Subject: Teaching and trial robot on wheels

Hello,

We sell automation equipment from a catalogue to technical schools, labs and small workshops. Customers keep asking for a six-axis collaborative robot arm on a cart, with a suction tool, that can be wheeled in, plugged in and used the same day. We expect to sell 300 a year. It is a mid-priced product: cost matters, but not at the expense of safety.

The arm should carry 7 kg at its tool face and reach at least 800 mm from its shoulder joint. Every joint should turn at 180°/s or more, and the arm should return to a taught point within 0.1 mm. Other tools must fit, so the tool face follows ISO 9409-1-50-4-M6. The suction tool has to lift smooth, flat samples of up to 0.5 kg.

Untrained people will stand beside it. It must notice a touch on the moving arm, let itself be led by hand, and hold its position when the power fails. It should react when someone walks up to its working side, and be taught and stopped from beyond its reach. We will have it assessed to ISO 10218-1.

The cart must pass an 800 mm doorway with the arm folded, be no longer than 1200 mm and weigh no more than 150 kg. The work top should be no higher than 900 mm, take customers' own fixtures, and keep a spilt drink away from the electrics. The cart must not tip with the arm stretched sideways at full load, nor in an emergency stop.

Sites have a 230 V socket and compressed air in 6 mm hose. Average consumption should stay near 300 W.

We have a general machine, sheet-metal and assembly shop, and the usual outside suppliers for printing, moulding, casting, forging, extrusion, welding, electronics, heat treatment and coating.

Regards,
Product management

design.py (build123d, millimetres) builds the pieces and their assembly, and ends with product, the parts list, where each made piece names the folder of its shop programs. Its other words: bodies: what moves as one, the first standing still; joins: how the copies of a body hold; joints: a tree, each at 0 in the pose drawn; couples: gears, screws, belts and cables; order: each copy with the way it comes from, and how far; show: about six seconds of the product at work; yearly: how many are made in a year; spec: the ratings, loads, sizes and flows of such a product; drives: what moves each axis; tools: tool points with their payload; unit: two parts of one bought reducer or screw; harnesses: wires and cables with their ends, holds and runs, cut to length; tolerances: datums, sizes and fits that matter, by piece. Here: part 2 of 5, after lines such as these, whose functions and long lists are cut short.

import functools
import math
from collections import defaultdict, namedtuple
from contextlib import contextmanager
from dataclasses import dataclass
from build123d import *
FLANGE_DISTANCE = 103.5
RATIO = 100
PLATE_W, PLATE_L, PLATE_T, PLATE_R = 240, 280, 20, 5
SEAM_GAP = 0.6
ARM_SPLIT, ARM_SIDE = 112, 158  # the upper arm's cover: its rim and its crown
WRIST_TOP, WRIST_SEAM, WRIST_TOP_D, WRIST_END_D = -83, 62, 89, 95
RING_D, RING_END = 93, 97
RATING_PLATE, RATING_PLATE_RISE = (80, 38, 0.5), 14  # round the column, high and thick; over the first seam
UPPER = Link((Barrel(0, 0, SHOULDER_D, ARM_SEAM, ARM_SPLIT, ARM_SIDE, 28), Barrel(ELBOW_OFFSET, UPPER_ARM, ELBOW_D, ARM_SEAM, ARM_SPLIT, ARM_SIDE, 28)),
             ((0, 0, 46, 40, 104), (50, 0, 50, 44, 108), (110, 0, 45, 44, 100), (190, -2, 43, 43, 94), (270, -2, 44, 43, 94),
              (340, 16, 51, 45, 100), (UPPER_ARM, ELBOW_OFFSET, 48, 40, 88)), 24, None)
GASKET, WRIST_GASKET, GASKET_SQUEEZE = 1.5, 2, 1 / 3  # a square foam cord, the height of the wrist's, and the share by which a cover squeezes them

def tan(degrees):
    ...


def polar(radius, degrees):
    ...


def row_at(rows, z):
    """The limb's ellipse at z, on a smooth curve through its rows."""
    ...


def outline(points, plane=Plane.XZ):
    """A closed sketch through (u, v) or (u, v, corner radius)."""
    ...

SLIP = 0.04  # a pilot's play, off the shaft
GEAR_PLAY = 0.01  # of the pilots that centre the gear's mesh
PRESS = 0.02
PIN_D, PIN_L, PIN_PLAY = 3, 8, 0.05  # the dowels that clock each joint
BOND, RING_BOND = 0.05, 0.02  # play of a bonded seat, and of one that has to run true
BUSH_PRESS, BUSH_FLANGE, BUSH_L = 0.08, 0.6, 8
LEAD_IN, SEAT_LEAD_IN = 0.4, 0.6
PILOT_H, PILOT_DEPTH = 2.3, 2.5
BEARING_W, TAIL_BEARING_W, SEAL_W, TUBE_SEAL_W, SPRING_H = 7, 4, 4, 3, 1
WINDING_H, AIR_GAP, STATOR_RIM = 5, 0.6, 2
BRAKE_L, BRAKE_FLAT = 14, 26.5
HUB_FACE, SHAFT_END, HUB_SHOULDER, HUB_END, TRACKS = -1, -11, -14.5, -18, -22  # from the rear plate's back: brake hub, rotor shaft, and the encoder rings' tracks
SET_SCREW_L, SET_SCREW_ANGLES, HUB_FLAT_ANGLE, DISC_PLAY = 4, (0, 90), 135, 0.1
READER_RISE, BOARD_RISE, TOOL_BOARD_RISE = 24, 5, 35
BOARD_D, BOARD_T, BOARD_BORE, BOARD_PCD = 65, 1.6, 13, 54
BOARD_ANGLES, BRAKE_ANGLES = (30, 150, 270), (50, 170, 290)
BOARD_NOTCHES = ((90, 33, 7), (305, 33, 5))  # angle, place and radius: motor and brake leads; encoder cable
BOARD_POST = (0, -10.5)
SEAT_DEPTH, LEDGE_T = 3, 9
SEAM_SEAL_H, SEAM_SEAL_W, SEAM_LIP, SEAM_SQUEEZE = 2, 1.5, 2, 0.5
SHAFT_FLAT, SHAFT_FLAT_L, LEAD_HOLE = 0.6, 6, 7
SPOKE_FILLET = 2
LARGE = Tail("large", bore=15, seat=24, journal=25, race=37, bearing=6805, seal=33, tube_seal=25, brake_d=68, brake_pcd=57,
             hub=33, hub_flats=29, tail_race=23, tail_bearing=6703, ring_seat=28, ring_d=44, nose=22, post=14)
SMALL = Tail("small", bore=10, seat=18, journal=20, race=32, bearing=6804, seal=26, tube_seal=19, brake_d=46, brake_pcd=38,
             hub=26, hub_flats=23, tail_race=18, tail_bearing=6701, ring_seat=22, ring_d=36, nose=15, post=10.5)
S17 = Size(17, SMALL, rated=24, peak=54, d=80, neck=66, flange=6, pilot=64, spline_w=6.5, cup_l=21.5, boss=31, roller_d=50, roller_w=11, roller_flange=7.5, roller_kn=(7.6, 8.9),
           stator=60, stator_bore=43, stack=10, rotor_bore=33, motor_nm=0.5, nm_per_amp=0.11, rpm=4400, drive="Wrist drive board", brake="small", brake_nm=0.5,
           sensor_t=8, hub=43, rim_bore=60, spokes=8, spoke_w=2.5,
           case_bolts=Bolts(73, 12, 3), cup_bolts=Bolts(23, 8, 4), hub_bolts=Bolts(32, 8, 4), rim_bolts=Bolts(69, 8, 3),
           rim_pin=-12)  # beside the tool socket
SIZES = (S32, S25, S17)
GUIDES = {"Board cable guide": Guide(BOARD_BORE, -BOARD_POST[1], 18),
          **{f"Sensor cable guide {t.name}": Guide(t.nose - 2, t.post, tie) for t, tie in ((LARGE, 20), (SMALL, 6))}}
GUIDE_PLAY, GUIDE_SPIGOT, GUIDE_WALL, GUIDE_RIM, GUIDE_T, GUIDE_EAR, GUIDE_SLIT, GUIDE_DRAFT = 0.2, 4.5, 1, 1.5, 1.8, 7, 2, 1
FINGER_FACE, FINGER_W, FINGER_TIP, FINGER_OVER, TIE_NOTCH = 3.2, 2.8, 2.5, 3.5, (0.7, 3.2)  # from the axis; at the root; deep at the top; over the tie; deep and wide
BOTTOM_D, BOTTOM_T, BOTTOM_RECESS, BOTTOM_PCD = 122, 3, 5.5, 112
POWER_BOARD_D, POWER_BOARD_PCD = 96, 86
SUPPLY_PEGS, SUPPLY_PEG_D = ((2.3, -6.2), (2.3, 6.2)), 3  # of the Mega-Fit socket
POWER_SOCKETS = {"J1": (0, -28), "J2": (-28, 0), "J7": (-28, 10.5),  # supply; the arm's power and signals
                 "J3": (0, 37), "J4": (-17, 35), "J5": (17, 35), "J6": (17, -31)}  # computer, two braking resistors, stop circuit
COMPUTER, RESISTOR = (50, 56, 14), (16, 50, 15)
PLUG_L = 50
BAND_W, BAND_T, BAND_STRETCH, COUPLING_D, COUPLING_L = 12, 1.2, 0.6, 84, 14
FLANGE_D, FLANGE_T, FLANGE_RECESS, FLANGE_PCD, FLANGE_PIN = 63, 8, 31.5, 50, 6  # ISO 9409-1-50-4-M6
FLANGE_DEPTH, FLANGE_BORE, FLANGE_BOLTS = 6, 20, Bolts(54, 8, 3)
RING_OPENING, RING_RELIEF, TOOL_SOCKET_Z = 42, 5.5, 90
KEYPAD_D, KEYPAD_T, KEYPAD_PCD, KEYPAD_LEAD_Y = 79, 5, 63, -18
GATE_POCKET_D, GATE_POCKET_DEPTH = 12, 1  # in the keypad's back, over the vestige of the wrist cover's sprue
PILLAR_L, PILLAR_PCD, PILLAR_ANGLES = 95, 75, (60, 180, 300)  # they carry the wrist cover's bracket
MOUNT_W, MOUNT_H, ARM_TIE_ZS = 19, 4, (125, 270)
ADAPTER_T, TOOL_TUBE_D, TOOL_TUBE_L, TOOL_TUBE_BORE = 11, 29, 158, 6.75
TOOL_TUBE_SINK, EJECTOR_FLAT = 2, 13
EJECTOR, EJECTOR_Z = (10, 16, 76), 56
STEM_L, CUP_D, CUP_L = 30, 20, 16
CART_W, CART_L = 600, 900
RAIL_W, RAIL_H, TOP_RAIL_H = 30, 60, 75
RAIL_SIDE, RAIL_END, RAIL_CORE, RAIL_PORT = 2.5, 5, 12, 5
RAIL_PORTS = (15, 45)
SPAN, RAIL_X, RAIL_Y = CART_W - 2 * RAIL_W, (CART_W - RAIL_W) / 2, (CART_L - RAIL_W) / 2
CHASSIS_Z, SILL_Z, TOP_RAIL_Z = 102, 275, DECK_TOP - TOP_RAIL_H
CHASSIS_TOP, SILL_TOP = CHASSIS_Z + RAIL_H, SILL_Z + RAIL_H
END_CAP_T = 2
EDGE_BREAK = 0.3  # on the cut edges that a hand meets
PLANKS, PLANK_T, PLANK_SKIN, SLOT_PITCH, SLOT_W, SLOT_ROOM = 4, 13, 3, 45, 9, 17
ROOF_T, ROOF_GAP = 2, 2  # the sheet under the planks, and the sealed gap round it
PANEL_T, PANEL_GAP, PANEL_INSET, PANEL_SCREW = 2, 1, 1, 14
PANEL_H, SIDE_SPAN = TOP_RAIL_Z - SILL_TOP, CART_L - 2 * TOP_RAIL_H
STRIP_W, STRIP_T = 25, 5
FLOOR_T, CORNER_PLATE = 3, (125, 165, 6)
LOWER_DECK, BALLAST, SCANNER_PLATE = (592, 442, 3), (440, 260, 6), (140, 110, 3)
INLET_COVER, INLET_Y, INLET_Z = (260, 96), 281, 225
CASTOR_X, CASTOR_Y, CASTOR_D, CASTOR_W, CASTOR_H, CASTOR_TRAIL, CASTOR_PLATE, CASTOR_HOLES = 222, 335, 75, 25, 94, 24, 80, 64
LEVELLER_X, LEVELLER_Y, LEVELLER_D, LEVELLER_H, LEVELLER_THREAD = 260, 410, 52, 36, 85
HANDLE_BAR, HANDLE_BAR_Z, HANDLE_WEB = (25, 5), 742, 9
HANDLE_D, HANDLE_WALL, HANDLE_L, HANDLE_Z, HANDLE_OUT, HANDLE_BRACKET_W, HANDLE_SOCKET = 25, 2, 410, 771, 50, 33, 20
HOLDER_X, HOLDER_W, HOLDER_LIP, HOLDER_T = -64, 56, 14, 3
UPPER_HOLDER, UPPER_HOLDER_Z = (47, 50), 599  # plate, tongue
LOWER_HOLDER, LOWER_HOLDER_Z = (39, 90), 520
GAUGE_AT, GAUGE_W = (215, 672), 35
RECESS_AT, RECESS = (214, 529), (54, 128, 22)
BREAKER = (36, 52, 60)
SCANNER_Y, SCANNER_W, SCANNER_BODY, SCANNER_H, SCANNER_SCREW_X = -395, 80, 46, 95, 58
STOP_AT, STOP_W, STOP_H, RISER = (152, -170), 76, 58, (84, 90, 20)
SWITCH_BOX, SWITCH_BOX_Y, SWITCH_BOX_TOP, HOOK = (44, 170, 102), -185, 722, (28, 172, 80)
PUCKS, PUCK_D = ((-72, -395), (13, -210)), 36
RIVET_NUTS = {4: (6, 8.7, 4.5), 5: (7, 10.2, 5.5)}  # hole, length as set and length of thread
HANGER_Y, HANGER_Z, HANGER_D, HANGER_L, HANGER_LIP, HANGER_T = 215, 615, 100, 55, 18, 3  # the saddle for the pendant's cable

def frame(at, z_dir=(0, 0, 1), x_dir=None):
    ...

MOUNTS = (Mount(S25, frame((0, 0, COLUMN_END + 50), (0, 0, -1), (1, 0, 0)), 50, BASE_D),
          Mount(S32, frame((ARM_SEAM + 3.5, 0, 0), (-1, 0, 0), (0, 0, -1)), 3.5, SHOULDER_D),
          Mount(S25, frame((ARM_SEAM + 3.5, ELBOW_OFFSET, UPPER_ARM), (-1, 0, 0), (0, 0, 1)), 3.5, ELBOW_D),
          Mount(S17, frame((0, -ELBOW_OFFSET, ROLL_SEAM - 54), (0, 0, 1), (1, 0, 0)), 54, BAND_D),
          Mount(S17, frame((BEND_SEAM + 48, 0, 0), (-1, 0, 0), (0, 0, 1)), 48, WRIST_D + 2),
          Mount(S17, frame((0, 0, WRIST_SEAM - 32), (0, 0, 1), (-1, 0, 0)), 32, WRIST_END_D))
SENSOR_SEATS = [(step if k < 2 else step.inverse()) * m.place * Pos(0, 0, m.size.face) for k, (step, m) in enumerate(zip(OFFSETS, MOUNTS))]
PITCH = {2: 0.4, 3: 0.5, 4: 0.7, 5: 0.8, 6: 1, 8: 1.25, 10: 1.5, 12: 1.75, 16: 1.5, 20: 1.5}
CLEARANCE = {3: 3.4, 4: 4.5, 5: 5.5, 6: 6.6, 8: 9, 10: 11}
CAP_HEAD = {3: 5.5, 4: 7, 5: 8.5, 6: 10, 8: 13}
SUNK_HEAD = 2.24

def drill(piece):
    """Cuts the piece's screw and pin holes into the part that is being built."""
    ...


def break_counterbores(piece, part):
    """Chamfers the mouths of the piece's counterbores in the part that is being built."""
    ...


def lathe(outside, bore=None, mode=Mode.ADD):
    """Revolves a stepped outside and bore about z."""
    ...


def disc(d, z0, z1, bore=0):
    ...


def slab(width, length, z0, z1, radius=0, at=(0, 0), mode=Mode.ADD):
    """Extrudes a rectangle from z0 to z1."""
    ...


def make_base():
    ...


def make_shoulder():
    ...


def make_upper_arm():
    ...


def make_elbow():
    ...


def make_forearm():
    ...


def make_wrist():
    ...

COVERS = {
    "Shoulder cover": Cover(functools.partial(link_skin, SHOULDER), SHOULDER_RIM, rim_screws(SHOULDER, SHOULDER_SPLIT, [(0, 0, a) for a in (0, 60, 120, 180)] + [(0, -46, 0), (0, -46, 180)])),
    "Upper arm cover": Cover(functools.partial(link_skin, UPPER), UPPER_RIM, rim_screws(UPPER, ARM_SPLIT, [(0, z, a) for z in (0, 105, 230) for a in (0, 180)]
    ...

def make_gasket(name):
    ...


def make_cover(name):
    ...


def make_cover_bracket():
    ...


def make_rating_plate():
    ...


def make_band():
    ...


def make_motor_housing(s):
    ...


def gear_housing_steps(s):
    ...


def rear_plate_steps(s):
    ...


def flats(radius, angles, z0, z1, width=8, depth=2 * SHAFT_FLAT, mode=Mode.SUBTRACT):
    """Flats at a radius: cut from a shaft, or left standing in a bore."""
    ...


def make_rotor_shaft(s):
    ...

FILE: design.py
def brake_hub_steps(t):
    return ((HUB_END, t.ring_seat - RING_BOND, HUB_SHOULDER, t.hub, HUB_FACE),
            (HUB_END, t.tail_race - PRESS / 2, HUB_END + TAIL_BEARING_W, t.tail_race - 1.5, SHAFT_END - 1, t.seat, HUB_FACE))


def make_brake_hub(t):
    with BuildPart() as hub:  # the brake's disc floats on its two flats
        lathe(*brake_hub_steps(t))
        flats(t.hub_flats / 2, (HUB_FLAT_ANGLE, HUB_FLAT_ANGLE + 180), HUB_SHOULDER, HUB_FACE, t.hub, 3)
        drill(f"Brake hub {t.name}")
    return hub.part


def cable_tube_steps(s):
    """It slides through the tail bearing, and is pressed into the output."""
    d = s.tail.bore + 2
    return (s.tube_end, d - PRESS / 2, s.cup_top, d + PRESS, s.output), (s.tube_end, s.tail.bore, s.output)


def torque_sensor_steps(s):
    return (s.output, s.sensor_d - s.slip, s.face), (s.output, s.tail.nose, s.output + SEAT_DEPTH, s.tail.nose - 2, s.face)


def sensor_window(s):
    """The opening between the spoke along x and the next one."""
    with BuildSketch() as gaps:
        Circle(s.rim_bore / 2)
        Circle(s.hub / 2, mode=Mode.SUBTRACT)
        with PolarLocations(s.rim_bore / 2, s.spokes):
            Rectangle(s.rim_bore / 2, s.spoke_w, mode=Mode.SUBTRACT)
    gap = gaps.faces().sort_by_distance((*polar(s.hub / 2 + 3, 180 / s.spokes), 0))[0]
    return gap.fillet_2d(SPOKE_FILLET, gap.vertices())


def make_torque_sensor(s):
    gap = sensor_window(s)
    with BuildPart() as sensor:
        lathe(*torque_sensor_steps(s))
        with BuildSketch(Plane.XY.offset(s.output)), PolarLocations(0, s.spokes):
            add(gap)
        extrude(amount=s.sensor_t, dir=(0, 0, 1), mode=Mode.SUBTRACT)
        drill(f"Torque sensor {s.gear}")
    return sensor.part


def guide_bore(guide):
    return guide.hole - GUIDE_PLAY - 2 * GUIDE_WALL


def finger_back(guide, z):
    """How far from the axis the back of the guide's finger lies at the height z."""
    root, tip = guide.hole / 2 + GUIDE_RIM - 0.5, FINGER_FACE + FINGER_TIP
    return root + (tip - root) * z / (guide.tie + FINGER_OVER)


def tie_notch(guide, length=4):
    """The drafted notch in the finger's back, in which the cable tie lies."""
    with BuildPart() as notch:
        with BuildSketch(Plane((TIE_NOTCH[0] - finger_back(guide, guide.tie), 0, guide.tie), x_dir=(0, 1, 0), z_dir=(-1, 0, 0))):
            Rectangle(2 * FINGER_W, TIE_NOTCH[1])
        extrude(amount=length, taper=-GUIDE_DRAFT)
    return notch.solid()


def make_guide(name):
    guide, slope = GUIDES[name], tan(GUIDE_DRAFT)
    bore, spigot, rim, top = guide_bore(guide) / 2, (guide.hole - GUIDE_PLAY) / 2, guide.hole / 2 + GUIDE_RIM, guide.tie + FINGER_OVER
    with BuildPart() as part:
        with BuildSketch() as flange:
            Circle(rim)
            SlotCenterPoint((0, guide.screw / 2), (0, guide.screw), GUIDE_EAR)
            fillet(flange.vertices().filter_by(lambda v: abs(math.hypot(v.X, v.Y) - rim) < 0.01 and v.Y > 1), GUIDE_RIM)
            with Locations((0, guide.screw)):
                Circle(CLEARANCE[3] / 2, mode=Mode.SUBTRACT)
        extrude(amount=GUIDE_T)
        with BuildSketch():
            Circle(spigot)
        extrude(amount=-GUIDE_SPIGOT, taper=GUIDE_DRAFT)
        mouth = [(0, -GUIDE_SPIGOT), (bore + GUIDE_SPIGOT * slope, -GUIDE_SPIGOT), (bore, 0), (bore, GUIDE_T, 1.2), (rim, GUIDE_T), (rim, top), (0, top)]
        revolve(outline(mouth), Axis.Z, mode=Mode.SUBTRACT)
        for depth in (GUIDE_T, -GUIDE_SPIGOT):  # the wires are fed in through a slit, so no plug has to pass the guide
            with BuildSketch():
                Rectangle(rim + 1, GUIDE_SLIT, align=(Align.MIN, Align.CENTER))
            extrude(amount=depth, taper=-GUIDE_DRAFT, mode=Mode.SUBTRACT)
        root = FINGER_FACE - guide.tie * slope
        finger = [(z, root + z * slope, finger_back(guide, z)) for z in (0, top)]
        gusset = [(0, root, bore + GUIDE_WALL / 2), (-GUIDE_SPIGOT, bore - GUIDE_WALL, bore + GUIDE_WALL / 2)]
        for sections in (finger, gusset):
            for z, face, back in sections:
                with BuildSketch(Plane.XY.offset(z)), Locations((-face, 0)):
                    RectangleRounded(back - face, FINGER_W - 2 * abs(z) * slope, 0.5, align=(Align.MAX, Align.CENTER))
            loft(ruled=True)
        add(tie_notch(guide), mode=Mode.SUBTRACT)
    return part.part


RING_SEAT = SENSOR_SEATS[5].position.Z
FLANGE_SEAT = FLANGE_DISTANCE - FLANGE_T
TUBE_START = ADAPTER_T - TOOL_TUBE_SINK
TUBE_END = ADAPTER_T + TOOL_TUBE_L
COUPLING_STEPS = (-SEAT_DEPTH, COUPLING_D - SLIP, COUPLING_L), (-SEAT_DEPTH, S17.sensor_d, 0, S17.rim_bore, COUPLING_L)
END_RING_STEPS = ((WRIST_SEAM + SEAM_GAP, RING_D, RING_END),
                  (WRIST_SEAM + SEAM_GAP, S17.d + 4, RING_SEAT - SEAT_DEPTH, S17.sensor_d, RING_SEAT, S17.rim_bore, RING_SEAT + RING_RELIEF, RING_OPENING, FLANGE_SEAT, FLANGE_D + SLIP / 2, RING_END))
TOOL_FLANGE_STEPS = (-FLANGE_T, FLANGE_D, 0), (-FLANGE_T, FLANGE_BORE, -FLANGE_DEPTH, FLANGE_RECESS, 0)
TOOL_ADAPTER_STEPS = (-4, FLANGE_RECESS - SLIP, 0, FLANGE_D, ADAPTER_T), (-4, 14, 4.5, CLEARANCE[8], TUBE_START, TOOL_TUBE_D + 0.2, ADAPTER_T)
TOOL_TUBE_STEPS = (TUBE_START, TOOL_TUBE_D, TUBE_END), None
PUCK_STEPS = (0, PUCK_D, 6, 24, 11, 4, 20), None


def make_turned(piece, steps):
    with BuildPart() as part:
        lathe(*steps)
        drill(piece)
    return part.part


def make_tool_tube():
    with BuildPart() as tube:
        lathe(*TOOL_TUBE_STEPS)
        slab(10, TOOL_TUBE_D, EJECTOR_Z + ADAPTER_T - EJECTOR[2] / 2 - 1, EJECTOR_Z + ADAPTER_T + EJECTOR[2] / 2 + 1, at=(-EJECTOR_FLAT - 5, 0), mode=Mode.SUBTRACT)
        drill("Tool tube")
    return tube.part


# ---------------------------------------------------------------- boards
def make_drive_board():
    with BuildPart() as board:
        with BuildSketch():
            Circle(BOARD_D / 2)
            Circle(BOARD_BORE / 2, mode=Mode.SUBTRACT)
            for angle, place, radius in BOARD_NOTCHES:
                with Locations(polar(place, angle)):
                    Circle(radius, mode=Mode.SUBTRACT)
            with Locations(BOARD_POST, *(polar(BOARD_PCD / 2, a) for a in BOARD_ANGLES)):
                Circle(1.6, mode=Mode.SUBTRACT)
        extrude(amount=BOARD_T)
    return board.part


def make_power_board():
    with BuildPart() as board:
        with BuildSketch():
            Circle(POWER_BOARD_D / 2)
            with PolarLocations(POWER_BOARD_PCD / 2, 4, 45):
                Circle(1.6, mode=Mode.SUBTRACT)
            with Locations(POWER_SOCKETS["J1"]), Locations(*SUPPLY_PEGS):
                Circle(SUPPLY_PEG_D / 2, mode=Mode.SUBTRACT)
        extrude(amount=BOARD_T)
    return board.part


def make_tool_board():
    with BuildPart() as board:
        with BuildSketch():
            Circle(BOARD_D / 2)
            with Locations([polar(BOARD_PCD / 2, a) for a in BOARD_ANGLES]):
                Circle(1.6, mode=Mode.SUBTRACT)
        extrude(amount=BOARD_T)
    return board.part


# ---------------------------------------------------------------- cart: profiles, plates and sheet
def rail_section(height):
    """Outline and voids (each as the points of its right half) of a frame profile, which has a screw port in each of two cores."""
    w, c, web = RAIL_W / 2 - RAIL_SIDE, RAIL_CORE / 2, RAIL_SIDE / 2
    low, high = RAIL_PORTS
    voids = [[(w, RAIL_END), (w, low - web), (c, low - web), (c, low - c)],
             [(c, low + c), (c, low + web), (w, low + web), (w, high - web), (c, high - web), (c, high - c)],
             [(c, high + c), (c, high + web), (w, high + web), (w, height - RAIL_END)]]
    with BuildSketch() as section:
        RectangleRounded(RAIL_W, height, 1.5, align=(Align.CENTER, Align.MIN))
        for half in voids:
            Polygon(*half, *((-u, v) for u, v in half[::-1]), align=None, mode=Mode.SUBTRACT)
        with Locations([(0, v) for v in RAIL_PORTS]):
            Circle(RAIL_PORT / 2, mode=Mode.SUBTRACT)
    return section.face()


def plank_section():
    width, room = SPAN / PLANKS - 0.4, PLANK_T - 2 * PLANK_SKIN
    with BuildSketch() as section:
        RectangleRounded(width, PLANK_T, 1)
        with GridLocations(SLOT_PITCH, 0, 3, 1):
            RectangleRounded(SLOT_ROOM, room, 1, mode=Mode.SUBTRACT)
            Rectangle(SLOT_W, PLANK_T, align=(Align.CENTER, Align.MIN), mode=Mode.SUBTRACT)
        with GridLocations(SLOT_PITCH, 0, 2, 1):
            RectangleRounded(SLOT_PITCH - SLOT_ROOM - 2 * PLANK_SKIN, room, 1, mode=Mode.SUBTRACT)
        with GridLocations(width - 14, 0, 2, 1):
            RectangleRounded(8, room, 1, mode=Mode.SUBTRACT)
    return section.face()


def strip_section():
    return outline([(0, 0), (STRIP_W, 0), (STRIP_W, STRIP_T), (STRIP_T, STRIP_T), (STRIP_T, STRIP_W), (0, STRIP_W)], Plane.XY).face()


def bar_section():
    return Face.make_rect(*HANDLE_BAR)


def handle_section():
    with BuildSketch() as section:
        Circle(HANDLE_D / 2)
        Circle(HANDLE_D / 2 - HANDLE_WALL, mode=Mode.SUBTRACT)
    return section.face()


LOW_RAIL, HIGH_RAIL = functools.partial(rail_section, RAIL_H), functools.partial(rail_section, TOP_RAIL_H)
SIDE_RAIL_L = CART_L - 2 * END_CAP_T
PROFILES = {**{f"{level} side rail {hand}": (LOW_RAIL, SIDE_RAIL_L) for level in ("Chassis", "Sill") for hand in ("left", "right")}, "Top side rail": (HIGH_RAIL, SIDE_RAIL_L),
            "Chassis cross rail": (LOW_RAIL, SPAN), "Sill cross rail": (LOW_RAIL, SPAN), "Top cross rail": (HIGH_RAIL, SPAN),
            "Floor bearer": (LOW_RAIL, SPAN), "Deck bearer": (LOW_RAIL, SPAN), "Pedestal post": (LOW_RAIL, SILL_Z - CHASSIS_TOP), "Corner post": (HIGH_RAIL, PANEL_H),
            **{f"Deck plank {name}": (plank_section, CART_L - 2 * RAIL_W - 1) for name in ("left", "middle", "right")},
            "End panel strip": (strip_section, SPAN - 4), "Side panel strip": (strip_section, SIDE_SPAN - 4),
            "Handle tube": (handle_section, HANDLE_L + 2 * HANDLE_SOCKET), "Handle bar": (bar_section, HANDLE_L - 2)}


def make_profile(piece):
    section, length = PROFILES[piece]
    with BuildPart() as profile:
        extrude(Plane.YZ.offset(-length / 2) * section(), amount=length, dir=(1, 0, 0))
        if section is plank_section:  # the sawn ends lie in the work top
            x, z = length / 2, PLANK_T / 2
            for side in (-1, 1):
                extrude(outline([(side * x, z), (side * (x - EDGE_BREAK), z), (side * x, z - EDGE_BREAK)]), amount=SPAN / PLANKS, both=True, mode=Mode.SUBTRACT)
        drill(piece)
        break_counterbores(piece, profile)
    return profile.part


PANEL_Z = SILL_TOP + PANEL_H / 2
# Flat blanks: width, length, thickness, corner radius, and rectangular openings (x, y, width, height).
Blank = namedtuple("Blank", "width length t radius openings", defaults=(3, ()))
BLANKS = {"Front panel": Blank(SPAN - 2 * PANEL_GAP, PANEL_H - 2 * PANEL_GAP, PANEL_T, 2, ((GAUGE_AT[0], GAUGE_AT[1] - PANEL_Z, GAUGE_W + 1, GAUGE_W + 1),
                                                                                             (RECESS_AT[0], RECESS_AT[1] - PANEL_Z, *RECESS[:2]))),
          "Rear panel": Blank(SPAN - 2 * PANEL_GAP, PANEL_H - 2 * PANEL_GAP, PANEL_T, 2, tuple((0, y, 240, 6) for y in (-130, -115, -100, 100, 115, 130))),  # vents
          **{f"Side panel {hand}": Blank(SIDE_SPAN - 2 * PANEL_GAP, PANEL_H - 2 * PANEL_GAP, PANEL_T, 2) for hand in ("left", "right")},
          "Pedestal panel": Blank(CART_W - 4, SILL_Z - CHASSIS_TOP - 6, PANEL_T), "Inlet cover": Blank(*INLET_COVER, PANEL_T),
          "Cabinet floor": Blank(SPAN - 4, CART_L - 2 * RAIL_W - 4, FLOOR_T), "Cabinet roof": Blank(SPAN - 2 * ROOF_GAP, CART_L - 2 * (RAIL_W + ROOF_GAP), ROOF_T),
          "Lower deck": Blank(*LOWER_DECK), "Ballast plate": Blank(*BALLAST),
          "Scanner plate": Blank(*SCANNER_PLATE), "Corner plate": Blank(*CORNER_PLATE)}
OUTER_SHEETS = ("Front panel", "Rear panel", "Side panel left", "Side panel right", "Pedestal panel", "Lower deck", "Ballast plate")  # too large to be tumbled, so their edges are chamfered


def make_blank(piece):
    blank = BLANKS[piece]
    with BuildPart() as plate:
        slab(blank.width, blank.length, 0, blank.t, blank.radius)
        for x, y, width, height in blank.openings:
            slab(width, height, 0, blank.t, 1, (x, y), Mode.SUBTRACT)
        if piece in OUTER_SHEETS:
            chamfer(plate.edges().filter_by(Plane.XY), EDGE_BREAK)
        drill(piece)
    return plate.part


def make_roof_seal():
    roof = BLANKS["Cabinet roof"]
    with BuildPart() as bead:
        slab(roof.width + 2 * ROOF_GAP, roof.length + 2 * ROOF_GAP, 0, ROOF_T)
        slab(roof.width, roof.length, 0, ROOF_T, roof.radius, mode=Mode.SUBTRACT)
    return bead.part


def make_bottom_plate():
    with BuildPart() as plate:
        add(disc(BOTTOM_D, 0, BOTTOM_T))
        drill("Bottom plate")
    return plate.part


def make_robot_plate():
    with BuildPart() as plate:
        slab(PLATE_W, PLATE_L, 0, PLATE_T, PLATE_R)
        drill("Robot plate")
        break_counterbores("Robot plate", plate)
    return plate.part


# Bent sheet: a floor of outside length (x) and width (y), with flanges (angle of the side, outside height) folded up on a radius of one thickness.
Tray = namedtuple("Tray", "length width flanges t", defaults=(PANEL_T,))
TRAYS = {**{name: Tray(tongue, HOLDER_W, ((0, plate), (180, HOLDER_LIP)), HOLDER_T) for name, (plate, tongue) in (("Upper holder", UPPER_HOLDER), ("Lower holder", LOWER_HOLDER))},
         "Stop box riser": Tray(RISER[1], RISER[0], ((0, RISER[2]), (180, RISER[2]))), "Switch box hook": Tray(HOOK[1], HOOK[2], ((0, HOOK[0]),)),
         "Breaker recess": Tray(RECESS[0] + 2 * PANEL_T, RECESS[1] + 2 * PANEL_T, tuple((a, RECESS[2]) for a in (0, 180, 90, 270)))}


def tray_floor(tray):
    """The flat part of a tray's floor: how far it reaches toward each of its sides."""
    bent = dict(tray.flanges)
    return {a: (tray.width if a % 180 else tray.length) / 2 - 2 * tray.t * (a in bent) for a in (0, 90, 180, 270)}


def flange_width(tray, angle):
    floor = tray_floor(tray)
    return floor[(angle + 90) % 360] + floor[(angle + 270) % 360] - tray.t * (len(tray.flanges) == 4)


def make_tray(piece):
    tray = TRAYS[piece]
    floor, t = tray_floor(tray), tray.t
    with BuildPart() as sheet:
        slab(floor[0] + floor[180], floor[90] + floor[270], 0, t, at=((floor[0] - floor[180]) / 2, 0))
        for angle, height in tray.flanges:
            x = floor[angle]
            fold = outline([(x - 1, 0), (x + 2 * t, 0, 2 * t), (x + 2 * t, height), (x + t, height), (x + t, t, t), (x - 1, t)])
            extrude(Rot(0, 0, angle) * fold, amount=flange_width(tray, angle) / 2, both=True)
        if piece == "Breaker recess":
            slab(BREAKER[0] + 1, BREAKER[1] + 1, 0, t, 1, mode=Mode.SUBTRACT)
        drill(piece)
    return sheet.part


# ---------------------------------------------------------------- bought parts
def make_screw(standard, m, length):
    """ISO 4762 cap, ISO 7380 button and ISO 10642 countersunk screws."""
    r, key = m / 2, {3: 2, 4: 2.5, 5: 3, 6: 4, 8: 5}[m]
    head = {"ISO4762": [(r, 0), (CAP_HEAD[m] / 2, 0), (CAP_HEAD[m] / 2, m)],
            "ISO7380": [(r, 0), (0.95 * m, 0), (0.95 * m, 0.1 * m), (0.72 * m, 0.38 * m), (0.4 * m, 0.55 * m)],
            "ISO10642": [(r, r - SUNK_HEAD * r), (SUNK_HEAD * r, 0)]}[standard]
    top = head[-1][1]
    with BuildPart() as screw:
        revolve(outline([(0, -length), (r, -length), *head, (0, top)]), Axis.Z)
        with BuildSketch(Plane.XY.offset(top)):
            RegularPolygon((key + 0.2 * m * (standard == "ISO4762")) / 2, 6, major_radius=False)
        extrude(amount=-0.45 * m, mode=Mode.SUBTRACT)
    return screw.part


def make_set_screw(m):
    with BuildPart() as screw:
        lathe((-SET_SCREW_L, m, 0))
        with BuildSketch():
            RegularPolygon(m / 4, 6, major_radius=False)
        extrude(amount=-1.5, mode=Mode.SUBTRACT)
    return screw.part


def make_ring(d, bore, height):
    with BuildPart() as ring:
        add(disc(d, 0, height, bore))
        chamfer(ring.edges().filter_by(GeomType.CIRCLE), 0.3)
    return ring.part


def make_bush(d, bore, flange):
    r = (d + BUSH_PRESS) / 2
    with BuildPart() as bush:  # its flange is shut in, so it can't creep out when it is warm
        revolve(outline([(bore / 2, -BUSH_FLANGE), (flange / 2, -BUSH_FLANGE), (flange / 2, 0), (r, 0), (r, BUSH_L - 0.8), (r - 0.3, BUSH_L), (bore / 2, BUSH_L)]), Axis.Z)
    return bush.part


def make_diamond_pin():
    with BuildPart() as pin:  # relieved toward the spigot, so that it only sets the angle
        lathe((0, FLANGE_PIN, 5, FLANGE_PIN - SLIP, 10))
        for x in (-4, 4):
            slab(4, FLANGE_PIN, 5, 10, at=(x, 0), mode=Mode.SUBTRACT)
    return pin.part


def make_shaft_seal(shaft, d, w):
    r, case = shaft / 2, d / 2
    with BuildPart() as seal:  # case and lip are drawn as they sit, with the lip toward the grease; the back is relieved inside its rim
        revolve(outline([(case, 0), (case, w), (case - 1, w), (case - 1, 0.4 * w), (r + 1.3, 0.4 * w), (r + 0.9, 0.9 * w), (r, 0.8 * w), (r, 0.65 * w), (r + 0.4, 0.5),
                         (case - 1.3, 0.5), (case - 1.3, 0)]), Axis.Z)
    return seal.part


def make_seam_seal(d):
    r, top = d / 2, SEAM_SEAL_H + SEAM_SQUEEZE
    with BuildPart() as seal:  # the lip is drawn free; the next link bends it down
        revolve(outline([(r, 0), (r, 0.7), (r - 0.6, 0.9), (r - 0.1, top), (r - 1, top), (r - SEAM_SEAL_W, 0.9), (r - SEAM_SEAL_W, 0)]), Axis.Z)
    return seal.part


def make_rivet_nut(m):
    d, length, threaded = RIVET_NUTS[m]
    r, neck = d / 2 + PRESS, m / 2 + 0.3
    with BuildPart() as nut:  # as set, without the collar that folds behind the sheet
        revolve(outline([(neck, 0), (r + 0.4, 0), (r, -0.4), (r, -length), (m / 2, -length), (m / 2, threaded - length), (neck, threaded - length)]), Axis.Z)
    return nut.part


def make_bearing_ring(bore, race, w, outer):
    r, back = bore / 2 + 0.16 * (race - bore) + 0.04 * outer, race / 2 if outer else bore / 2
    half = [(back, 0, 0.3 if w == BEARING_W else 0.2), (r - 0.5, 0), (r - 0.5, 0.7), (r, 1)]
    with BuildPart() as ring:  # the row of balls is drawn as a band on the inner ring, which runs in the outer ring's groove
        revolve(outline(half + [(p[0], w - p[1], *p[2:]) for p in half[::-1]]), Axis.Z)
    return ring.part


def make_stud(steps, across, z0, z1, bore=0):
    """A turned fitting with a hexagon from z0 to z1."""
    with BuildPart() as fitting:
        lathe(steps)
        with BuildSketch(Plane.XY.offset(z0)):
            RegularPolygon(across / 2, 6, major_radius=False)
        extrude(amount=z1 - z0)
        if bore:
            add(disc(bore, steps[0], steps[-1]), mode=Mode.SUBTRACT)
    return fitting.part


STANDOFFS = {3: (5, 5), 4: (6, 8)}  # across flats, length of the stud


def make_standoff(length, m=3):
    across, stud = STANDOFFS[m]
    with BuildPart() as standoff:
        add(make_stud((-stud, m, length), across, 0, length))
        add(disc(m, max(length - 7, 0.8), length), mode=Mode.SUBTRACT)
    return standoff.part


def make_circular_spline(s):
    with BuildPart() as ring:  # its fine teeth are drawn as a smooth bore
        low, high = s.flange - PILOT_H, s.spline_top + PILOT_H
        lathe((low, s.pilot - GEAR_PLAY, s.flange, s.d - 0.4, s.spline_top, s.pilot - GEAR_PLAY, high), (low, s.pitch_d + 0.2, high))
        drill(f"Circular spline {s.gear}")
    return ring.part


CUP_BOSS_T, CUP_WALL = 5, 0.8


def make_flexspline(s):
    r, top, bore, boss = s.pitch_d / 2 - 0.1, s.cup_top, s.tail.nose / 2, s.boss / 2
    with BuildPart() as cup:
        revolve(outline([(bore, top), (boss, top), (boss, top - 1.5), (r, top - 1.5, 2), (r, s.flange), (r - CUP_WALL, s.flange), (r - CUP_WALL, top - 1.5 - CUP_WALL, 1.2),
                         (boss, top - 1.5 - CUP_WALL), (boss, top - CUP_BOSS_T), (bore, top - CUP_BOSS_T)]), Axis.Z)
        drill(f"Flexspline {s.gear}")
    return cup.part


def make_wave_generator(s):
    d, collar = s.pitch_d - 2 * CUP_WALL - 0.4, s.spline_top + TUBE_SEAL_W + 0.5
    with BuildPart() as cam:  # its collar carries the seal that runs on the cable tube
        lathe((s.flange, d, s.spline_top, s.tail.tube_seal + 3, collar), (s.flange, s.tail.seat, s.spline_top, s.tail.tube_seal, collar))
        flats(s.tail.seat / 2 - SHAFT_FLAT, [0], s.flange + LEAD_IN, s.spline_top - LEAD_IN, mode=Mode.ADD)
        for z in (s.flange, s.spline_top):  # the gap between the flexible bearing's rings
            add(disc(0.94 * d, z - 1, z + 1, 0.8 * d), mode=Mode.SUBTRACT)
        drill(f"Wave generator {s.gear}")
    return cam.part


def make_roller_outer_ring(s):
    low, top = s.cup_top - PILOT_H, s.cup_top + s.roller_w
    with BuildPart() as ring:
        lathe((low, s.pilot - GEAR_PLAY, s.cup_top, s.d - 0.4, s.cup_top + s.roller_flange, s.case_bolts.pcd - CAP_HEAD[s.case_bolts.m] - 1, top),
              (low, s.pilot - 6, s.cup_top, s.roller_d + 0.1, top))
        drill(f"Output bearing outer ring {s.gear}")
    return ring.part


def make_roller_inner_ring(s):
    low, top, nose = s.cup_top - 3, s.output + PILOT_H, s.tail.nose
    with BuildPart() as ring:
        lathe((low, nose - GEAR_PLAY, s.cup_top, s.roller_d, s.output - 1, s.hub, s.output, nose - SLIP, top), (low, s.tail.bore + 2, s.output, s.tail.bore, top))
        drill(f"Output bearing inner ring {s.gear}")
    return ring.part


def make_stator(s):
    with BuildPart() as stator:
        lathe((s.stack_end, s.stator, s.stack_top), (s.stack_end, s.stator_bore, s.stack_top))
        low, high = s.stack_end - WINDING_H, s.stack_top + WINDING_H
        lathe((low, s.stator - 2 * STATOR_RIM - 3, high), (low, s.stator_bore + 2, high))  # potted windings
    return stator.part


def make_brake_body(s):
    t = s.tail
    with BuildPart() as body:  # end plate, the disc's room, then armature and coil
        lathe((-BRAKE_L, t.brake_d, 0), (-BRAKE_L, t.hub + 1, 0))
        add(disc(t.brake_pcd - 4.5, -5.2, -1.8), mode=Mode.SUBTRACT)
        slab(t.brake_d, 20, -BRAKE_L, 0, at=(0, BRAKE_FLAT + 10), mode=Mode.SUBTRACT)
        drill(f"Brake body {s.brake}")
    return body.part


def make_brake_disc(t):
    with BuildPart() as rotor:
        with BuildSketch(Plane.XY.offset(-5)):
            Circle((t.brake_pcd - 5.5) / 2)
            with BuildSketch(mode=Mode.SUBTRACT):
                Circle((t.hub + DISC_PLAY) / 2)
                Rectangle(t.hub_flats + DISC_PLAY, 2 * t.hub, HUB_FLAT_ANGLE, mode=Mode.INTERSECT)
        extrude(amount=3)
    return rotor.part


def make_motor_ring(t):
    with BuildPart() as ring:  # it slides on over the output's ring, round which its magnetised rim then lies
        lathe((TRACKS, t.ring_d, HUB_SHOULDER), (TRACKS, t.ring_d - 10, HUB_END, t.ring_seat, HUB_SHOULDER))
        drill(f"Motor encoder ring {t.name}")
    return ring.part


def make_output_ring(t):
    with BuildPart() as ring:  # its collar stops on the tail bearing's inner ring
        add(disc(t.ring_seat - 1, TRACKS, HUB_END - 0.5, t.bore + 2))
        add(disc(t.bore + 2.9, TRACKS, HUB_END, t.bore + 2))
        drill(f"Output encoder ring {t.name}")
    return ring.part


def make_reader():
    with BuildPart() as reader:  # two heads lie opposite each other, so a ring's runout cancels
        add(disc(BOARD_D, -BOARD_T, 0, 15))
        slab(30, 20, -BOARD_T, 0, at=(0, 32), mode=Mode.SUBTRACT)
        for x in (-15, 15):
            slab(14, 6, 0, 1.2, at=(x, 0))
        drill("Encoder reader")
    return reader.part


GAUGE_FOIL, GAUGE_TAB, AMPLIFIER_H = 0.4, 1.5, 5


def make_gauge_bridge(s):
    root = math.sqrt((s.hub / 2 + SPOKE_FILLET) ** 2 - (s.spoke_w / 2 + SPOKE_FILLET) ** 2)  # where a spoke's flank leaves the hub's fillet
    with BuildPart() as bridge:  # a foil ring, and its converter with a socket toward the axis
        add(disc(s.rim_bore - 1.5, s.face, s.face + GAUGE_FOIL, s.hub + 1))
        slab(12, 5, s.face + GAUGE_FOIL, s.face + AMPLIFIER_H, 0.5, (0, -s.hub / 2 - 3.2))
        # Tabs carry the gauges down both flanks of four spokes at their roots, where torque stretches one flank and squeezes the other most.
        # The grids lie along the spoke at half its depth. A tilting moment strains both flanks alike, and cancels in the bridge.
        with BuildSketch(Plane.XY.offset(s.face)), PolarLocations(root + GAUGE_TAB / 2, 4), GridLocations(0, s.spoke_w + GAUGE_FOIL, 1, 2):
            Rectangle(GAUGE_TAB, GAUGE_FOIL)
        extrude(amount=-s.sensor_t / 2 - 1.5)
    return bridge.part


def make_keypad():
    with BuildPart() as pad:
        revolve(outline([(0, 0), (KEYPAD_D / 2, 0), (KEYPAD_D / 2 - 3, KEYPAD_T, 8), (0, KEYPAD_T)]), Axis.Z)
        with PolarLocations(15, 4):  # guiding and teach keys
            add(disc(14, KEYPAD_T, KEYPAD_T + 0.6))
        add(disc(GATE_POCKET_D, 0, GATE_POCKET_DEPTH), mode=Mode.SUBTRACT)
        drill("Keypad")
    return pad.part


def make_tie_mount():
    with BuildPart() as mount:
        slab(MOUNT_W, MOUNT_W, 0, 1.5, 2)
        slab(7, 8, 0, MOUNT_H, 1)
        slab(8, 4.4, 1.5, 3, mode=Mode.SUBTRACT)
    return mount.part


def make_case(piece, width, length, height, radius=2):
    """A bought unit in a plain case, standing on z = 0."""
    with BuildPart() as case:
        slab(width, length, 0, height, radius)
        drill(piece)
    return case.part


EJECTOR_ELBOW = Pos(-6, 0, EJECTOR[0] + 14)
EJECTOR_INLET = EJECTOR_ELBOW * Rot(0, 90, 0) * Pos(0, 0, 8)


def make_ejector():
    with BuildPart() as ejector:
        slab(EJECTOR[2], EJECTOR[1], 0, EJECTOR[0], 2)
        add([EJECTOR_ELBOW * disc(9, -15, 4.5), EJECTOR_INLET * disc(8, -8, 0)])
        drill("Vacuum ejector")
    return ejector.part


def make_suction_cup():
    r = CUP_D / 2
    with BuildPart() as cup:
        revolve(outline([(2.5, 0), (7, 0), (7, 4), (r - 1, 7), (6, 10), (r, CUP_L), (r - 1, CUP_L), (4.5, 10), (r - 3, 7), (2.5, 5)]), Axis.Z)
    return cup.part


def make_castor_plate():
    with BuildPart() as plate:
        slab(CASTOR_PLATE, CASTOR_PLATE, -3, 0, 6)
        lathe((-18, 18, -15.1, 10, -8, 46, -3))  # ball race and king pin
        drill("Castor plate")
    return plate.part


CASTOR_AXLE = frame((-CASTOR_TRAIL, 0, CASTOR_D / 2 - CASTOR_H), (0, 1, 0))


def make_castor_fork():
    axle, inside = CASTOR_D / 2 - CASTOR_H, CASTOR_W + 6
    with BuildPart() as fork:
        extrude(outline([(24, -12), (-30, -12), (-CASTOR_TRAIL - 11, axle - 10, 8), (-CASTOR_TRAIL + 8, axle - 10, 8), (24, -22)]), amount=inside / 2 + 2.5, both=True)
        slab(CASTOR_D * 2, inside, -CASTOR_H, -15, mode=Mode.SUBTRACT)
        add(disc(50, -15, -8.1))
        add(disc(10.2, -16, -8), mode=Mode.SUBTRACT)
        add(CASTOR_AXLE * disc(8, -inside / 2, inside / 2))
        for side in (-1, 1):
            add(CASTOR_AXLE * disc(13, side * (inside / 2 + 2), side * (inside / 2 + 7)))
    return fork.part


def make_castor_wheel():
    r, w = CASTOR_D / 2, CASTOR_W / 2
    half = [(4.1, w + 2.8), (10, w + 2.8), (11, 4), (r - 9, 4), (r - 8, w), (r, w, 4)]
    with BuildPart() as wheel:
        revolve(outline(half + [(p[0], -p[1], *p[2:]) for p in half[::-1]]), Axis.Z)
    return wheel.part


def make_levelling_foot():
    with BuildPart() as foot:
        revolve(outline([(0, 0), (LEVELLER_D / 2, 0), (LEVELLER_D / 2, 3), (15, 20, 12), (0, 22)]), Axis.Z)
        add(make_stud((18, 10, LEVELLER_H + LEVELLER_THREAD), 14, LEVELLER_H - 10, LEVELLER_H))
    return foot.part


def make_handle_bracket(hand):
    """Stands on z = 0, with y up the cart, the tube's socket toward hand x, and a web on the other side."""
    low, r = TOP_RAIL_Z + 4 - HANDLE_Z, HANDLE_D / 2 + 1.5
    with BuildPart() as bracket:
        with BuildSketch(Plane.YZ):
            Polygon((low, 0), (0, 0), (r, HANDLE_OUT), (-r * 0.8, HANDLE_OUT + r * 0.55), (low, 6), align=None)
            with Locations((0, HANDLE_OUT)):
                Circle(r)
        extrude(amount=HANDLE_BRACKET_W / 2, both=True)
        web = Plane.YZ.offset(hand * (HANDLE_WEB - HANDLE_BRACKET_W / 2))
        extrude(outline([(low - 1, 5), (-3, 5), (-3, HANDLE_OUT - r - 1), (-r - 1, HANDLE_OUT - r + 4), (-r - 1, 80), (low - 1, 80)], web), amount=HANDLE_BRACKET_W, dir=(hand, 0, 0), mode=Mode.SUBTRACT)
        add(frame((hand * HANDLE_BRACKET_W / 2, 0, HANDLE_OUT), (-hand, 0, 0)) * disc(HANDLE_D + 0.1, 0, HANDLE_SOCKET + 0.3), mode=Mode.SUBTRACT)
        drill("Handle bracket " + ("left" if hand > 0 else "right"))
    return bracket.part


EAR_T = 8


def make_panel_unit(piece, width, height, depth, proud, ears):
    """A unit behind a panel at z = 0, whose face shows through it."""
    with BuildPart() as unit:
        slab(width, height, -depth, proud, 1.5)
        slab(*ears, -EAR_T, 0, 2)
        slab(0.4 * width, 0.2 * height, proud, proud + (6 if piece == "Breaker" else 0.5), 1, (0, 0.25 * height))  # lever or display
        with Locations([(x * width, -0.2 * height) for x in ((-0.28,) if piece == "Breaker" else (-0.28, 0, 0.28))]):  # test button, or keys
            add(disc(6, proud, proud + 1))
        drill(piece)
    return unit.part


def make_scanner_body():
    with BuildPart() as body:
        slab(SCANNER_W, SCANNER_W, 0, SCANNER_BODY, 6)
        slab(SCANNER_W - 14, 4, 4, SCANNER_BODY - 6, at=(0, -SCANNER_W / 2), mode=Mode.SUBTRACT)
        drill("Scanner body")
    return body.part


def make_scanner_window():
    top = SCANNER_H - SCANNER_BODY
    with BuildPart() as head:
        slab(SCANNER_W, SCANNER_W, 0, 4, 6)
        revolve(outline([(0, 4), (27, 4), (27, 14), (39, top - 10), (39, top, 3), (0, top)]), Axis.Z)
    return head.part


def make_stop_lid():
    with BuildPart() as lid:
        slab(STOP_W, STOP_W, 0, 22, 6)
        fillet(lid.edges().group_by(Axis.Z)[-1], 3)
        add(disc(32, 22, 28))
    return lid.part


def make_mushroom(d, height):
    with BuildPart() as button:
        revolve(outline([(0, 0), (0.44 * d, 0), (0.44 * d, 0.6 * height), (d / 2, 0.6 * height), (d / 2, height - 1, 3), (0, height)]), Axis.Z)
    return button.part


PENDANT_H = 101
PENDANT_LEAD = frame((-40, 68, 12), (0, 1, 0))

PENDANT_GRIP = Plane((0, 6, 52), x_dir=(1, 0, 0), z_dir=(0, -1, 0))  # the floor of the hollow in which the enabling switch lies


def make_pendant():
    with BuildPart() as pendant:  # a tablet that leans back on its grip, with the screen away from the cart's front
        extrude(outline([(-22, PENDANT_H - 10, 3), (-22, PENDANT_H, 3), (14, PENDANT_H, 6), (150, 12, 5), (140, 0), (118, 0)], Plane.YZ), amount=88, both=True)
        with BuildSketch(Plane.XY), Locations((0, 22)):
            RectangleRounded(146, 56, 16)
        with BuildSketch(Plane.XY.offset(PENDANT_H - 14)), Locations((0, 8)):
            RectangleRounded(156, 44, 16)
        loft()
        extrude(outline([(-72, 40), (-78, PENDANT_H - 17, 18), (-87, PENDANT_H - 9), (87, PENDANT_H - 9), (78, PENDANT_H - 17, 18), (72, 40)], Plane.XZ.offset(-6)), amount=14, dir=(0, 1, 0))
        with BuildSketch(PENDANT_GRIP.offset(13)):
            RectangleRounded(88, 46, 8)
        extrude(amount=12, mode=Mode.SUBTRACT)
        with BuildSketch(PENDANT_GRIP):
            SlotOverall(56, 28)
        extrude(amount=30, mode=Mode.SUBTRACT)
        add(frame((70, 22, 24), (1, 0, 0)) * disc(24, 0, 9))  # a port's cap
        with BuildPart(mode=Mode.SUBTRACT):  # the seam between bezel and back shell
            seam = [(-23, PENDANT_H - 4), (13, PENDANT_H - 4), (151, 7)]
            extrude(outline(seam + [(y, z - 0.8) for y, z in seam[::-1]], Plane.YZ), amount=89, both=True)
            slab(174.8, 200, 0, PENDANT_H, at=(0, 78.6), mode=Mode.SUBTRACT)
        add(PENDANT_LEAD * disc(12, -30, 0))
    return pendant.part


def make_cable_hanger():
    rim, inside = HANGER_D + 2 * HANGER_LIP, HANGER_D - 2 * HANGER_T
    with BuildPart() as hanger:  # lies on its back, with y up the cart
        lathe((0, rim, HANGER_T, HANGER_D, HANGER_L - HANGER_T, rim, HANGER_L), (0, 0, HANGER_T, inside, HANGER_L))
        split(bisect_by=Plane.XZ, keep=Keep.BOTTOM)
        drill("Cable hanger")
    return hanger.part


def make_switch_box():
    with BuildPart() as box:  # lies on its back, with y up the cart
        slab(SWITCH_BOX[1], SWITCH_BOX[2], 0, SWITCH_BOX[0], 4)
        slab(SWITCH_BOX[1] - 24, SWITCH_BOX[2] - 20, SWITCH_BOX[0], SWITCH_BOX[0] + 1, 2)  # legend plate
        with Locations([(x, -16) for x in (-50, 0, 50)]):
            add(disc(18, SWITCH_BOX[0], SWITCH_BOX[0] + 7))
        with Locations([(x, 26) for x in (-50, -17, 17, 50)]):
            add(disc(8, SWITCH_BOX[0], SWITCH_BOX[0] + 3))
        for x, d in ((-55, 18), (55, 10)):  # the mode key and a buzzer
            add(frame((x, SWITCH_BOX[2] / 2, 20), (0, 1, 0)) * disc(d, 0, 20))
        drill("Switch box")
    return box.part


STRAP_Z, STRAP_W = 165, 6


def make_hose_strap():
    y, inward, outward, depth = row_at(UPPER.rows, STRAP_Z)
    with BuildPart() as strap:
        with BuildSketch(Plane.XY.offset(STRAP_Z - STRAP_W / 2)):
            with Locations((ARM_SPLIT + (outward - inward) / 2, y)):
                Ellipse((inward + outward) / 2 + 1.6, depth / 2 + 1.6)
                Ellipse((inward + outward) / 2 + 0.1, depth / 2 + 0.1, mode=Mode.SUBTRACT)
        extrude(amount=STRAP_W)
    return strap.part


HOSE_EYE = Pos(ARM_SPLIT, row_at(UPPER.rows, STRAP_Z)[0], STRAP_Z) * frame((*polar(60.4, -60), 0), (*polar(1, 30), 0))


# ---------------------------------------------------------------- the list of pieces
PIECES, MAKERS = {}, {}
AL, CAST, PROFILE, SHEET = "aluminium 6061-T6", "aluminium A356", "aluminium 6063-T6", "steel DC01"
WHITE, PANEL_WHITE, SILVER = "#f4f4f6 paint", "#e9e7e2 paint", "aluminium"


def made(name, material, finish, maker, *sizes, **more):
    PIECES[name] = {"folder": name.lower().replace(" ", "_"), "material": material, "finish": finish, **more}
    MAKERS[name] = functools.partial(maker, *sizes)


def bought(name, text, material, finish, grams, maker, *sizes, **more):
    PIECES[name] = {k: v for k, v in {"bought": text, "material": material, "finish": finish, "grams": grams, **more}.items() if v}
    MAKERS[name] = functools.partial(maker, *sizes)


def thread(male, d, z0, z1, pitch=None):
    return {"male": male, "d": d, "pitch": pitch or PITCH[d], "from": [0, 0, z0], "to": [0, 0, z1]}


for name, maker in (("Base", make_base), ("Shoulder", make_shoulder), ("Upper arm", make_upper_arm), ("Elbow", make_elbow), ("Forearm", make_forearm), ("Wrist", make_wrist)):
    made(name, CAST, WHITE, maker)  # the foundry treats them to T6 before they are machined
for name, cover in COVERS.items():
    made(name, "PC-ABS", "#f4f4f6 plastic", make_cover, name)
    bought(f"{name} gasket", f"self-adhesive foam sealing cord {GASKET} x {cover.cord}, cut to the length of the {name.lower()}", "foam", "grey foam", 0, make_gasket, name)
made("Cover bracket", SHEET, "zinc steel", make_cover_bracket)
made("Band", "TPU", "#9fd8ea plastic", make_band)
for name in GUIDES:
    made(name, "PA6", "white plastic", make_guide, name)
TURNED = {"Forearm coupling": COUPLING_STEPS, "End ring": END_RING_STEPS, "Tool flange": TOOL_FLANGE_STEPS, "Tool adapter": TOOL_ADAPTER_STEPS,
          **{f"Gear housing {s.gear}": gear_housing_steps(s) for s in SIZES}, **{f"Rear plate {s.gear}": rear_plate_steps(s) for s in SIZES},
          **{f"Cable tube {s.gear}": cable_tube_steps(s) for s in SIZES}}
for name, steps in TURNED.items():
    material = "stainless steel 304" if "tube" in name or "flange" in name else AL
    made(name, material, SILVER if material == AL else "steel", make_turned, name, steps)
bought("Sample puck", "sample workpiece 36", "acetal (POM)", "white plastic", 9, make_turned, "Sample puck", PUCK_STEPS, prop=True)
made("Tool tube", AL, SILVER, make_tool_tube)
made("Drive board", "FR4", "green", make_drive_board)
made("Wrist drive board", "FR4", "green", make_drive_board)
made("Power board", "FR4", "green", make_power_board)
made("Tool board", "FR4", "green", make_tool_board)
made("Bottom plate", "aluminium 5052-H32", SILVER, make_bottom_plate)
made("Robot plate", AL, SILVER, make_robot_plate)
for name in PROFILES:
    made(name, PROFILE, "#4a4a4c paint" if "plank" in name else SILVER, make_profile, name)
for name, blank in BLANKS.items():
    made(name, SHEET if blank.t < 4 else "mild steel S235", "zinc steel" if blank.t > 4 or "Cabinet" in name else PANEL_WHITE, make_blank, name)
for name, tray in TRAYS.items():
    made(name, SHEET if tray.t == PANEL_T else "structural steel S355", PANEL_WHITE, make_tray, name)

# grams of circular spline, flexspline, wave generator, the output bearing's two rings, stator and rotor
UNIT_GRAMS = {32: (420, 130, 300, 400, 430, 400, 150), 25: (255, 85, 130, 270, 260, 270, 112), 17: (175, 42, 42, 205, 145, 130, 50)}
for s in SIZES:
    n, t, grams = s.gear, s.tail, UNIT_GRAMS[s.gear]
    made(f"Motor housing {n}", AL, SILVER, make_motor_housing, s)
    made(f"Rotor shaft {n}", "steel C45", "steel", make_rotor_shaft, s)
    made(f"Torque sensor {n}", "aluminium 7075-T6", SILVER, make_torque_sensor, s)
    text = f"strain wave reducer, cup component set {n}, {RATIO} to 1, {s.rated} N m, hollow, wide flange"  # flange, bore and the seal's collar are made to order
    bought(f"Circular spline {n}", text, "cast iron", "grey steel", grams[0], make_circular_spline, s)
    bought(f"Flexspline {n}", text, "alloy steel", "bright steel", grams[1], make_flexspline, s)
    bought(f"Wave generator {n}", text, "bearing steel", "bright steel", grams[2], make_wave_generator, s)
    text = f"bolted crossed roller bearing {t.bore + 2} x {s.d} x {s.roller_w}, full complement, C {s.roller_kn[0]} kN, C0 {s.roller_kn[1]} kN, sealed"
    bought(f"Output bearing outer ring {n}", text, "bearing steel", "steel", grams[3], make_roller_outer_ring, s)
    bought(f"Output bearing inner ring {n}", text, "bearing steel", "steel", grams[4], make_roller_inner_ring, s)
    text = f"frameless torque motor {s.stator} x {s.stack}, bore {s.rotor_bore}, {s.motor_nm} N m, 48 V, {s.rpm} rpm, {s.nm_per_amp} N m/A"
    bought(f"Stator {n}", text, "laminated silicon steel", "copper", grams[5], make_stator, s)
    bought(f"Rotor {n}", text, "steel ring with neodymium magnets", "nickel", grams[6], make_ring, s.stator_bore - 2 * AIR_GAP, s.rotor_bore, s.stack)
    bought(f"Gauge bridge {n}", f"two strain gauge full bridges on a {s.rim_bore} mm foil ring, with 24 bit converters, 5 V, RS-485", "polyimide", "#c8862a plastic", 3, make_gauge_bridge, s)
    text = f"spring-applied hollow brake {s.brake_nm} N m, 48 V, bore {t.hub}, {t.brake_d} x {BRAKE_L}"
    bought(f"Brake body {s.brake}", text, "steel", "blackened steel", 220 if t is LARGE else 88, make_brake_body, s)
    bought(f"Brake disc {s.brake}", text, "steel", "grey steel", 24 if t is LARGE else 6, make_brake_disc, t)
for t in (LARGE, SMALL):
    large = t is LARGE
    made(f"Brake hub {t.name}", "steel C45", "blackened steel", make_brake_hub, t)
    for ring in ("outer", "inner"):
        bought(f"Shaft bearing {ring} ring {t.name}", f"BEARING {t.bearing}", None, None, 0, make_bearing_ring, t.journal, t.race, BEARING_W, ring == "outer")
        bought(f"Tail bearing {ring} ring {t.name}", f"sealed ball bearing {t.tail_bearing}-2RS, {t.bore + 2} x {t.tail_race} x {TAIL_BEARING_W}", "bearing steel", "steel",
               (4 if large else 3) * (0.75 if ring == "outer" else 0.25), make_bearing_ring, t.bore + 2, t.tail_race, TAIL_BEARING_W, ring == "outer")
    bought(f"Wave spring {t.name}", f"bearing preload wave washer {t.race - 6} x {t.race - 0.4}, free height 2.5", "spring steel", "blackened steel", 1, make_ring, t.race - 0.4, t.race - 6, SPRING_H)
    bought(f"Shaft seal {t.name}", f"rotary shaft seal {t.journal} x {t.seal} x {SEAL_W}, fkm", "rubber FKM", "black rubber", 3, make_shaft_seal, t.journal, t.seal, SEAL_W)
    bought(f"Tube seal {t.name}", f"rotary shaft seal {t.bore + 2} x {t.tube_seal} x {TUBE_SEAL_W}, fkm", "rubber FKM", "black rubber", 1.4 if large else 1,
           make_shaft_seal, t.bore + 2, t.tube_seal, TUBE_SEAL_W)
    bought(f"Motor encoder ring {t.name}", f"magnetic encoder ring {t.ring_d}, bore {t.ring_seat}, absolute 17 bit", "steel", "blackened steel", 42 if large else 31, make_motor_ring, t)
    bought(f"Output encoder ring {t.name}", f"magnetic encoder ring {t.ring_seat - 1}, bore {t.bore + 2}, absolute 19 bit", "steel", "blackened steel", 9 if large else 6, make_output_ring, t)
for m in MOUNTS:
    d, height = m.seam_d - 2 * SEAM_LIP, SEAM_SEAL_H + SEAM_SQUEEZE
    bought(f"Seam seal {d:.0f}", f"axial lip seal {d:.0f} x {height}, nbr", "rubber NBR", "black rubber", 1, make_seam_seal, d)
for m, length, material, grams in (*((3, length, "brass", round(0.15 * length + 0.3, 1)) for length in (BOARD_RISE, READER_RISE - BRAKE_L, READER_RISE, TOOL_BOARD_RISE)), (4, PILLAR_L, "zinc steel", 23)):
    bought(f"Standoff M{m}x{length}", f"hexagon standoff M{m} x {length}, male-female", material, "nickel", grams, make_standoff, length, m,
           threads=[thread(True, m, 0, -STANDOFFS[m][1]), thread(False, m, length, max(length - 7, 0.8))])
bought("Encoder reader", "dual-track magnetic encoder reader board with two heads and a Wiegand turn counter, 5 V, SPI", "FR4", "green", 11, make_reader)
for m in (2, 3):
    bought(f"Set screw M{m}, thread lock", f"ISO4026 M{m}x{SET_SCREW_L}", None, None, 0, make_set_screw, m)
for m, across, height in ((3, 5.5, 2.4), (4, 7, 3.2), (10, 16, 8.4)):
    bought(f"Nut M{m}", f"ISO4032 M{m}", None, None, 0, make_stud, (0, across - 1, height), across, 0, height, m)
bought("Rating plate", "self-adhesive rating plate {} x {} x {}".format(*RATING_PLATE), "aluminium", "#5d6068 paint", 4, make_rating_plate)
bought("Lead bush", "flanged PTFE cable bush 5.7 x 7 x 8", "PTFE", "white plastic", 0.3, make_bush, LEAD_HOLE, 5.7, LEAD_HOLE + 1.5)
bought("Tie mount", "self-adhesive cable tie mount 19 x 19", "PA6", "white plastic", 1, make_tie_mount)
bought("Keypad", "sealed self-adhesive guiding keypad 79, four keys", "PC", "#eeeef4 plastic", 24, make_keypad)
bought("Tool socket", "M8 x 1 panel socket, 8 pins", "brass", "nickel", 6, make_stud, (-9, 8, 0, 9, 4), 10, 0, 2, threads=[thread(True, 8, 0, -9, 1)])
text = "M17 hybrid circular {}, 2 x 20 A, earth bonded to the shell, and 12 signal pins"
bought("Foot socket", text.format("panel socket, M20 thread"), "brass", "nickel", 36, make_stud, (-8, 20, 0, 21, 3, 17, 12), 22, 0, 3, threads=[thread(True, 20, 0, -8), thread(True, 17, 3, 12, 1)])
bought("Network socket", "M12 panel socket for Ethernet with its cap, M16 thread", "brass", "nickel", 22, make_stud, (-8, 16, 0, 17, 3, 15, 10), 18, 0, 3, threads=[thread(True, 16, 0, -8)])
bought("Arm plug", text.format("cable plug"), "PA6", "black plastic", 45, make_turned, "Arm plug", ((0, 21, 16, 18, 38, 14, PLUG_L), (0, 17, 8, 0, PLUG_L)), threads=[thread(False, 17, 0, 8, 1)])
bought("Computer module", "robot control computer module with two-channel safety monitor and heat spreader, 48 V 12 W, CAN FD, 2 x Ethernet", "aluminium", "black anodised", 90,
       make_case, "Computer module", *COMPUTER)
bought("Braking resistor", "braking resistor 6.8 ohm 50 W with thermal fuse, aluminium case", "aluminium", "#c9a23a paint", 30, make_case, "Braking resistor", *RESISTOR)
bought("Flange plug", f"rubber blanking plug {FLANGE_BORE}, nbr", "rubber NBR", "black rubber", 1.3, make_turned, "Flange plug", ((FLANGE_DEPTH - FLANGE_T, FLANGE_BORE + 0.6, 0, FLANGE_BORE + 4, 1), None))
bought("Dowel", "ISO2338 6x10", None, None, 0, make_turned, "Dowel", ((0, 6, 10), None))
bought("Clocking pin", f"ISO2338 {PIN_D}x{PIN_L}", None, None, 0, make_turned, "Clocking pin", ((0, PIN_D, PIN_L), None))
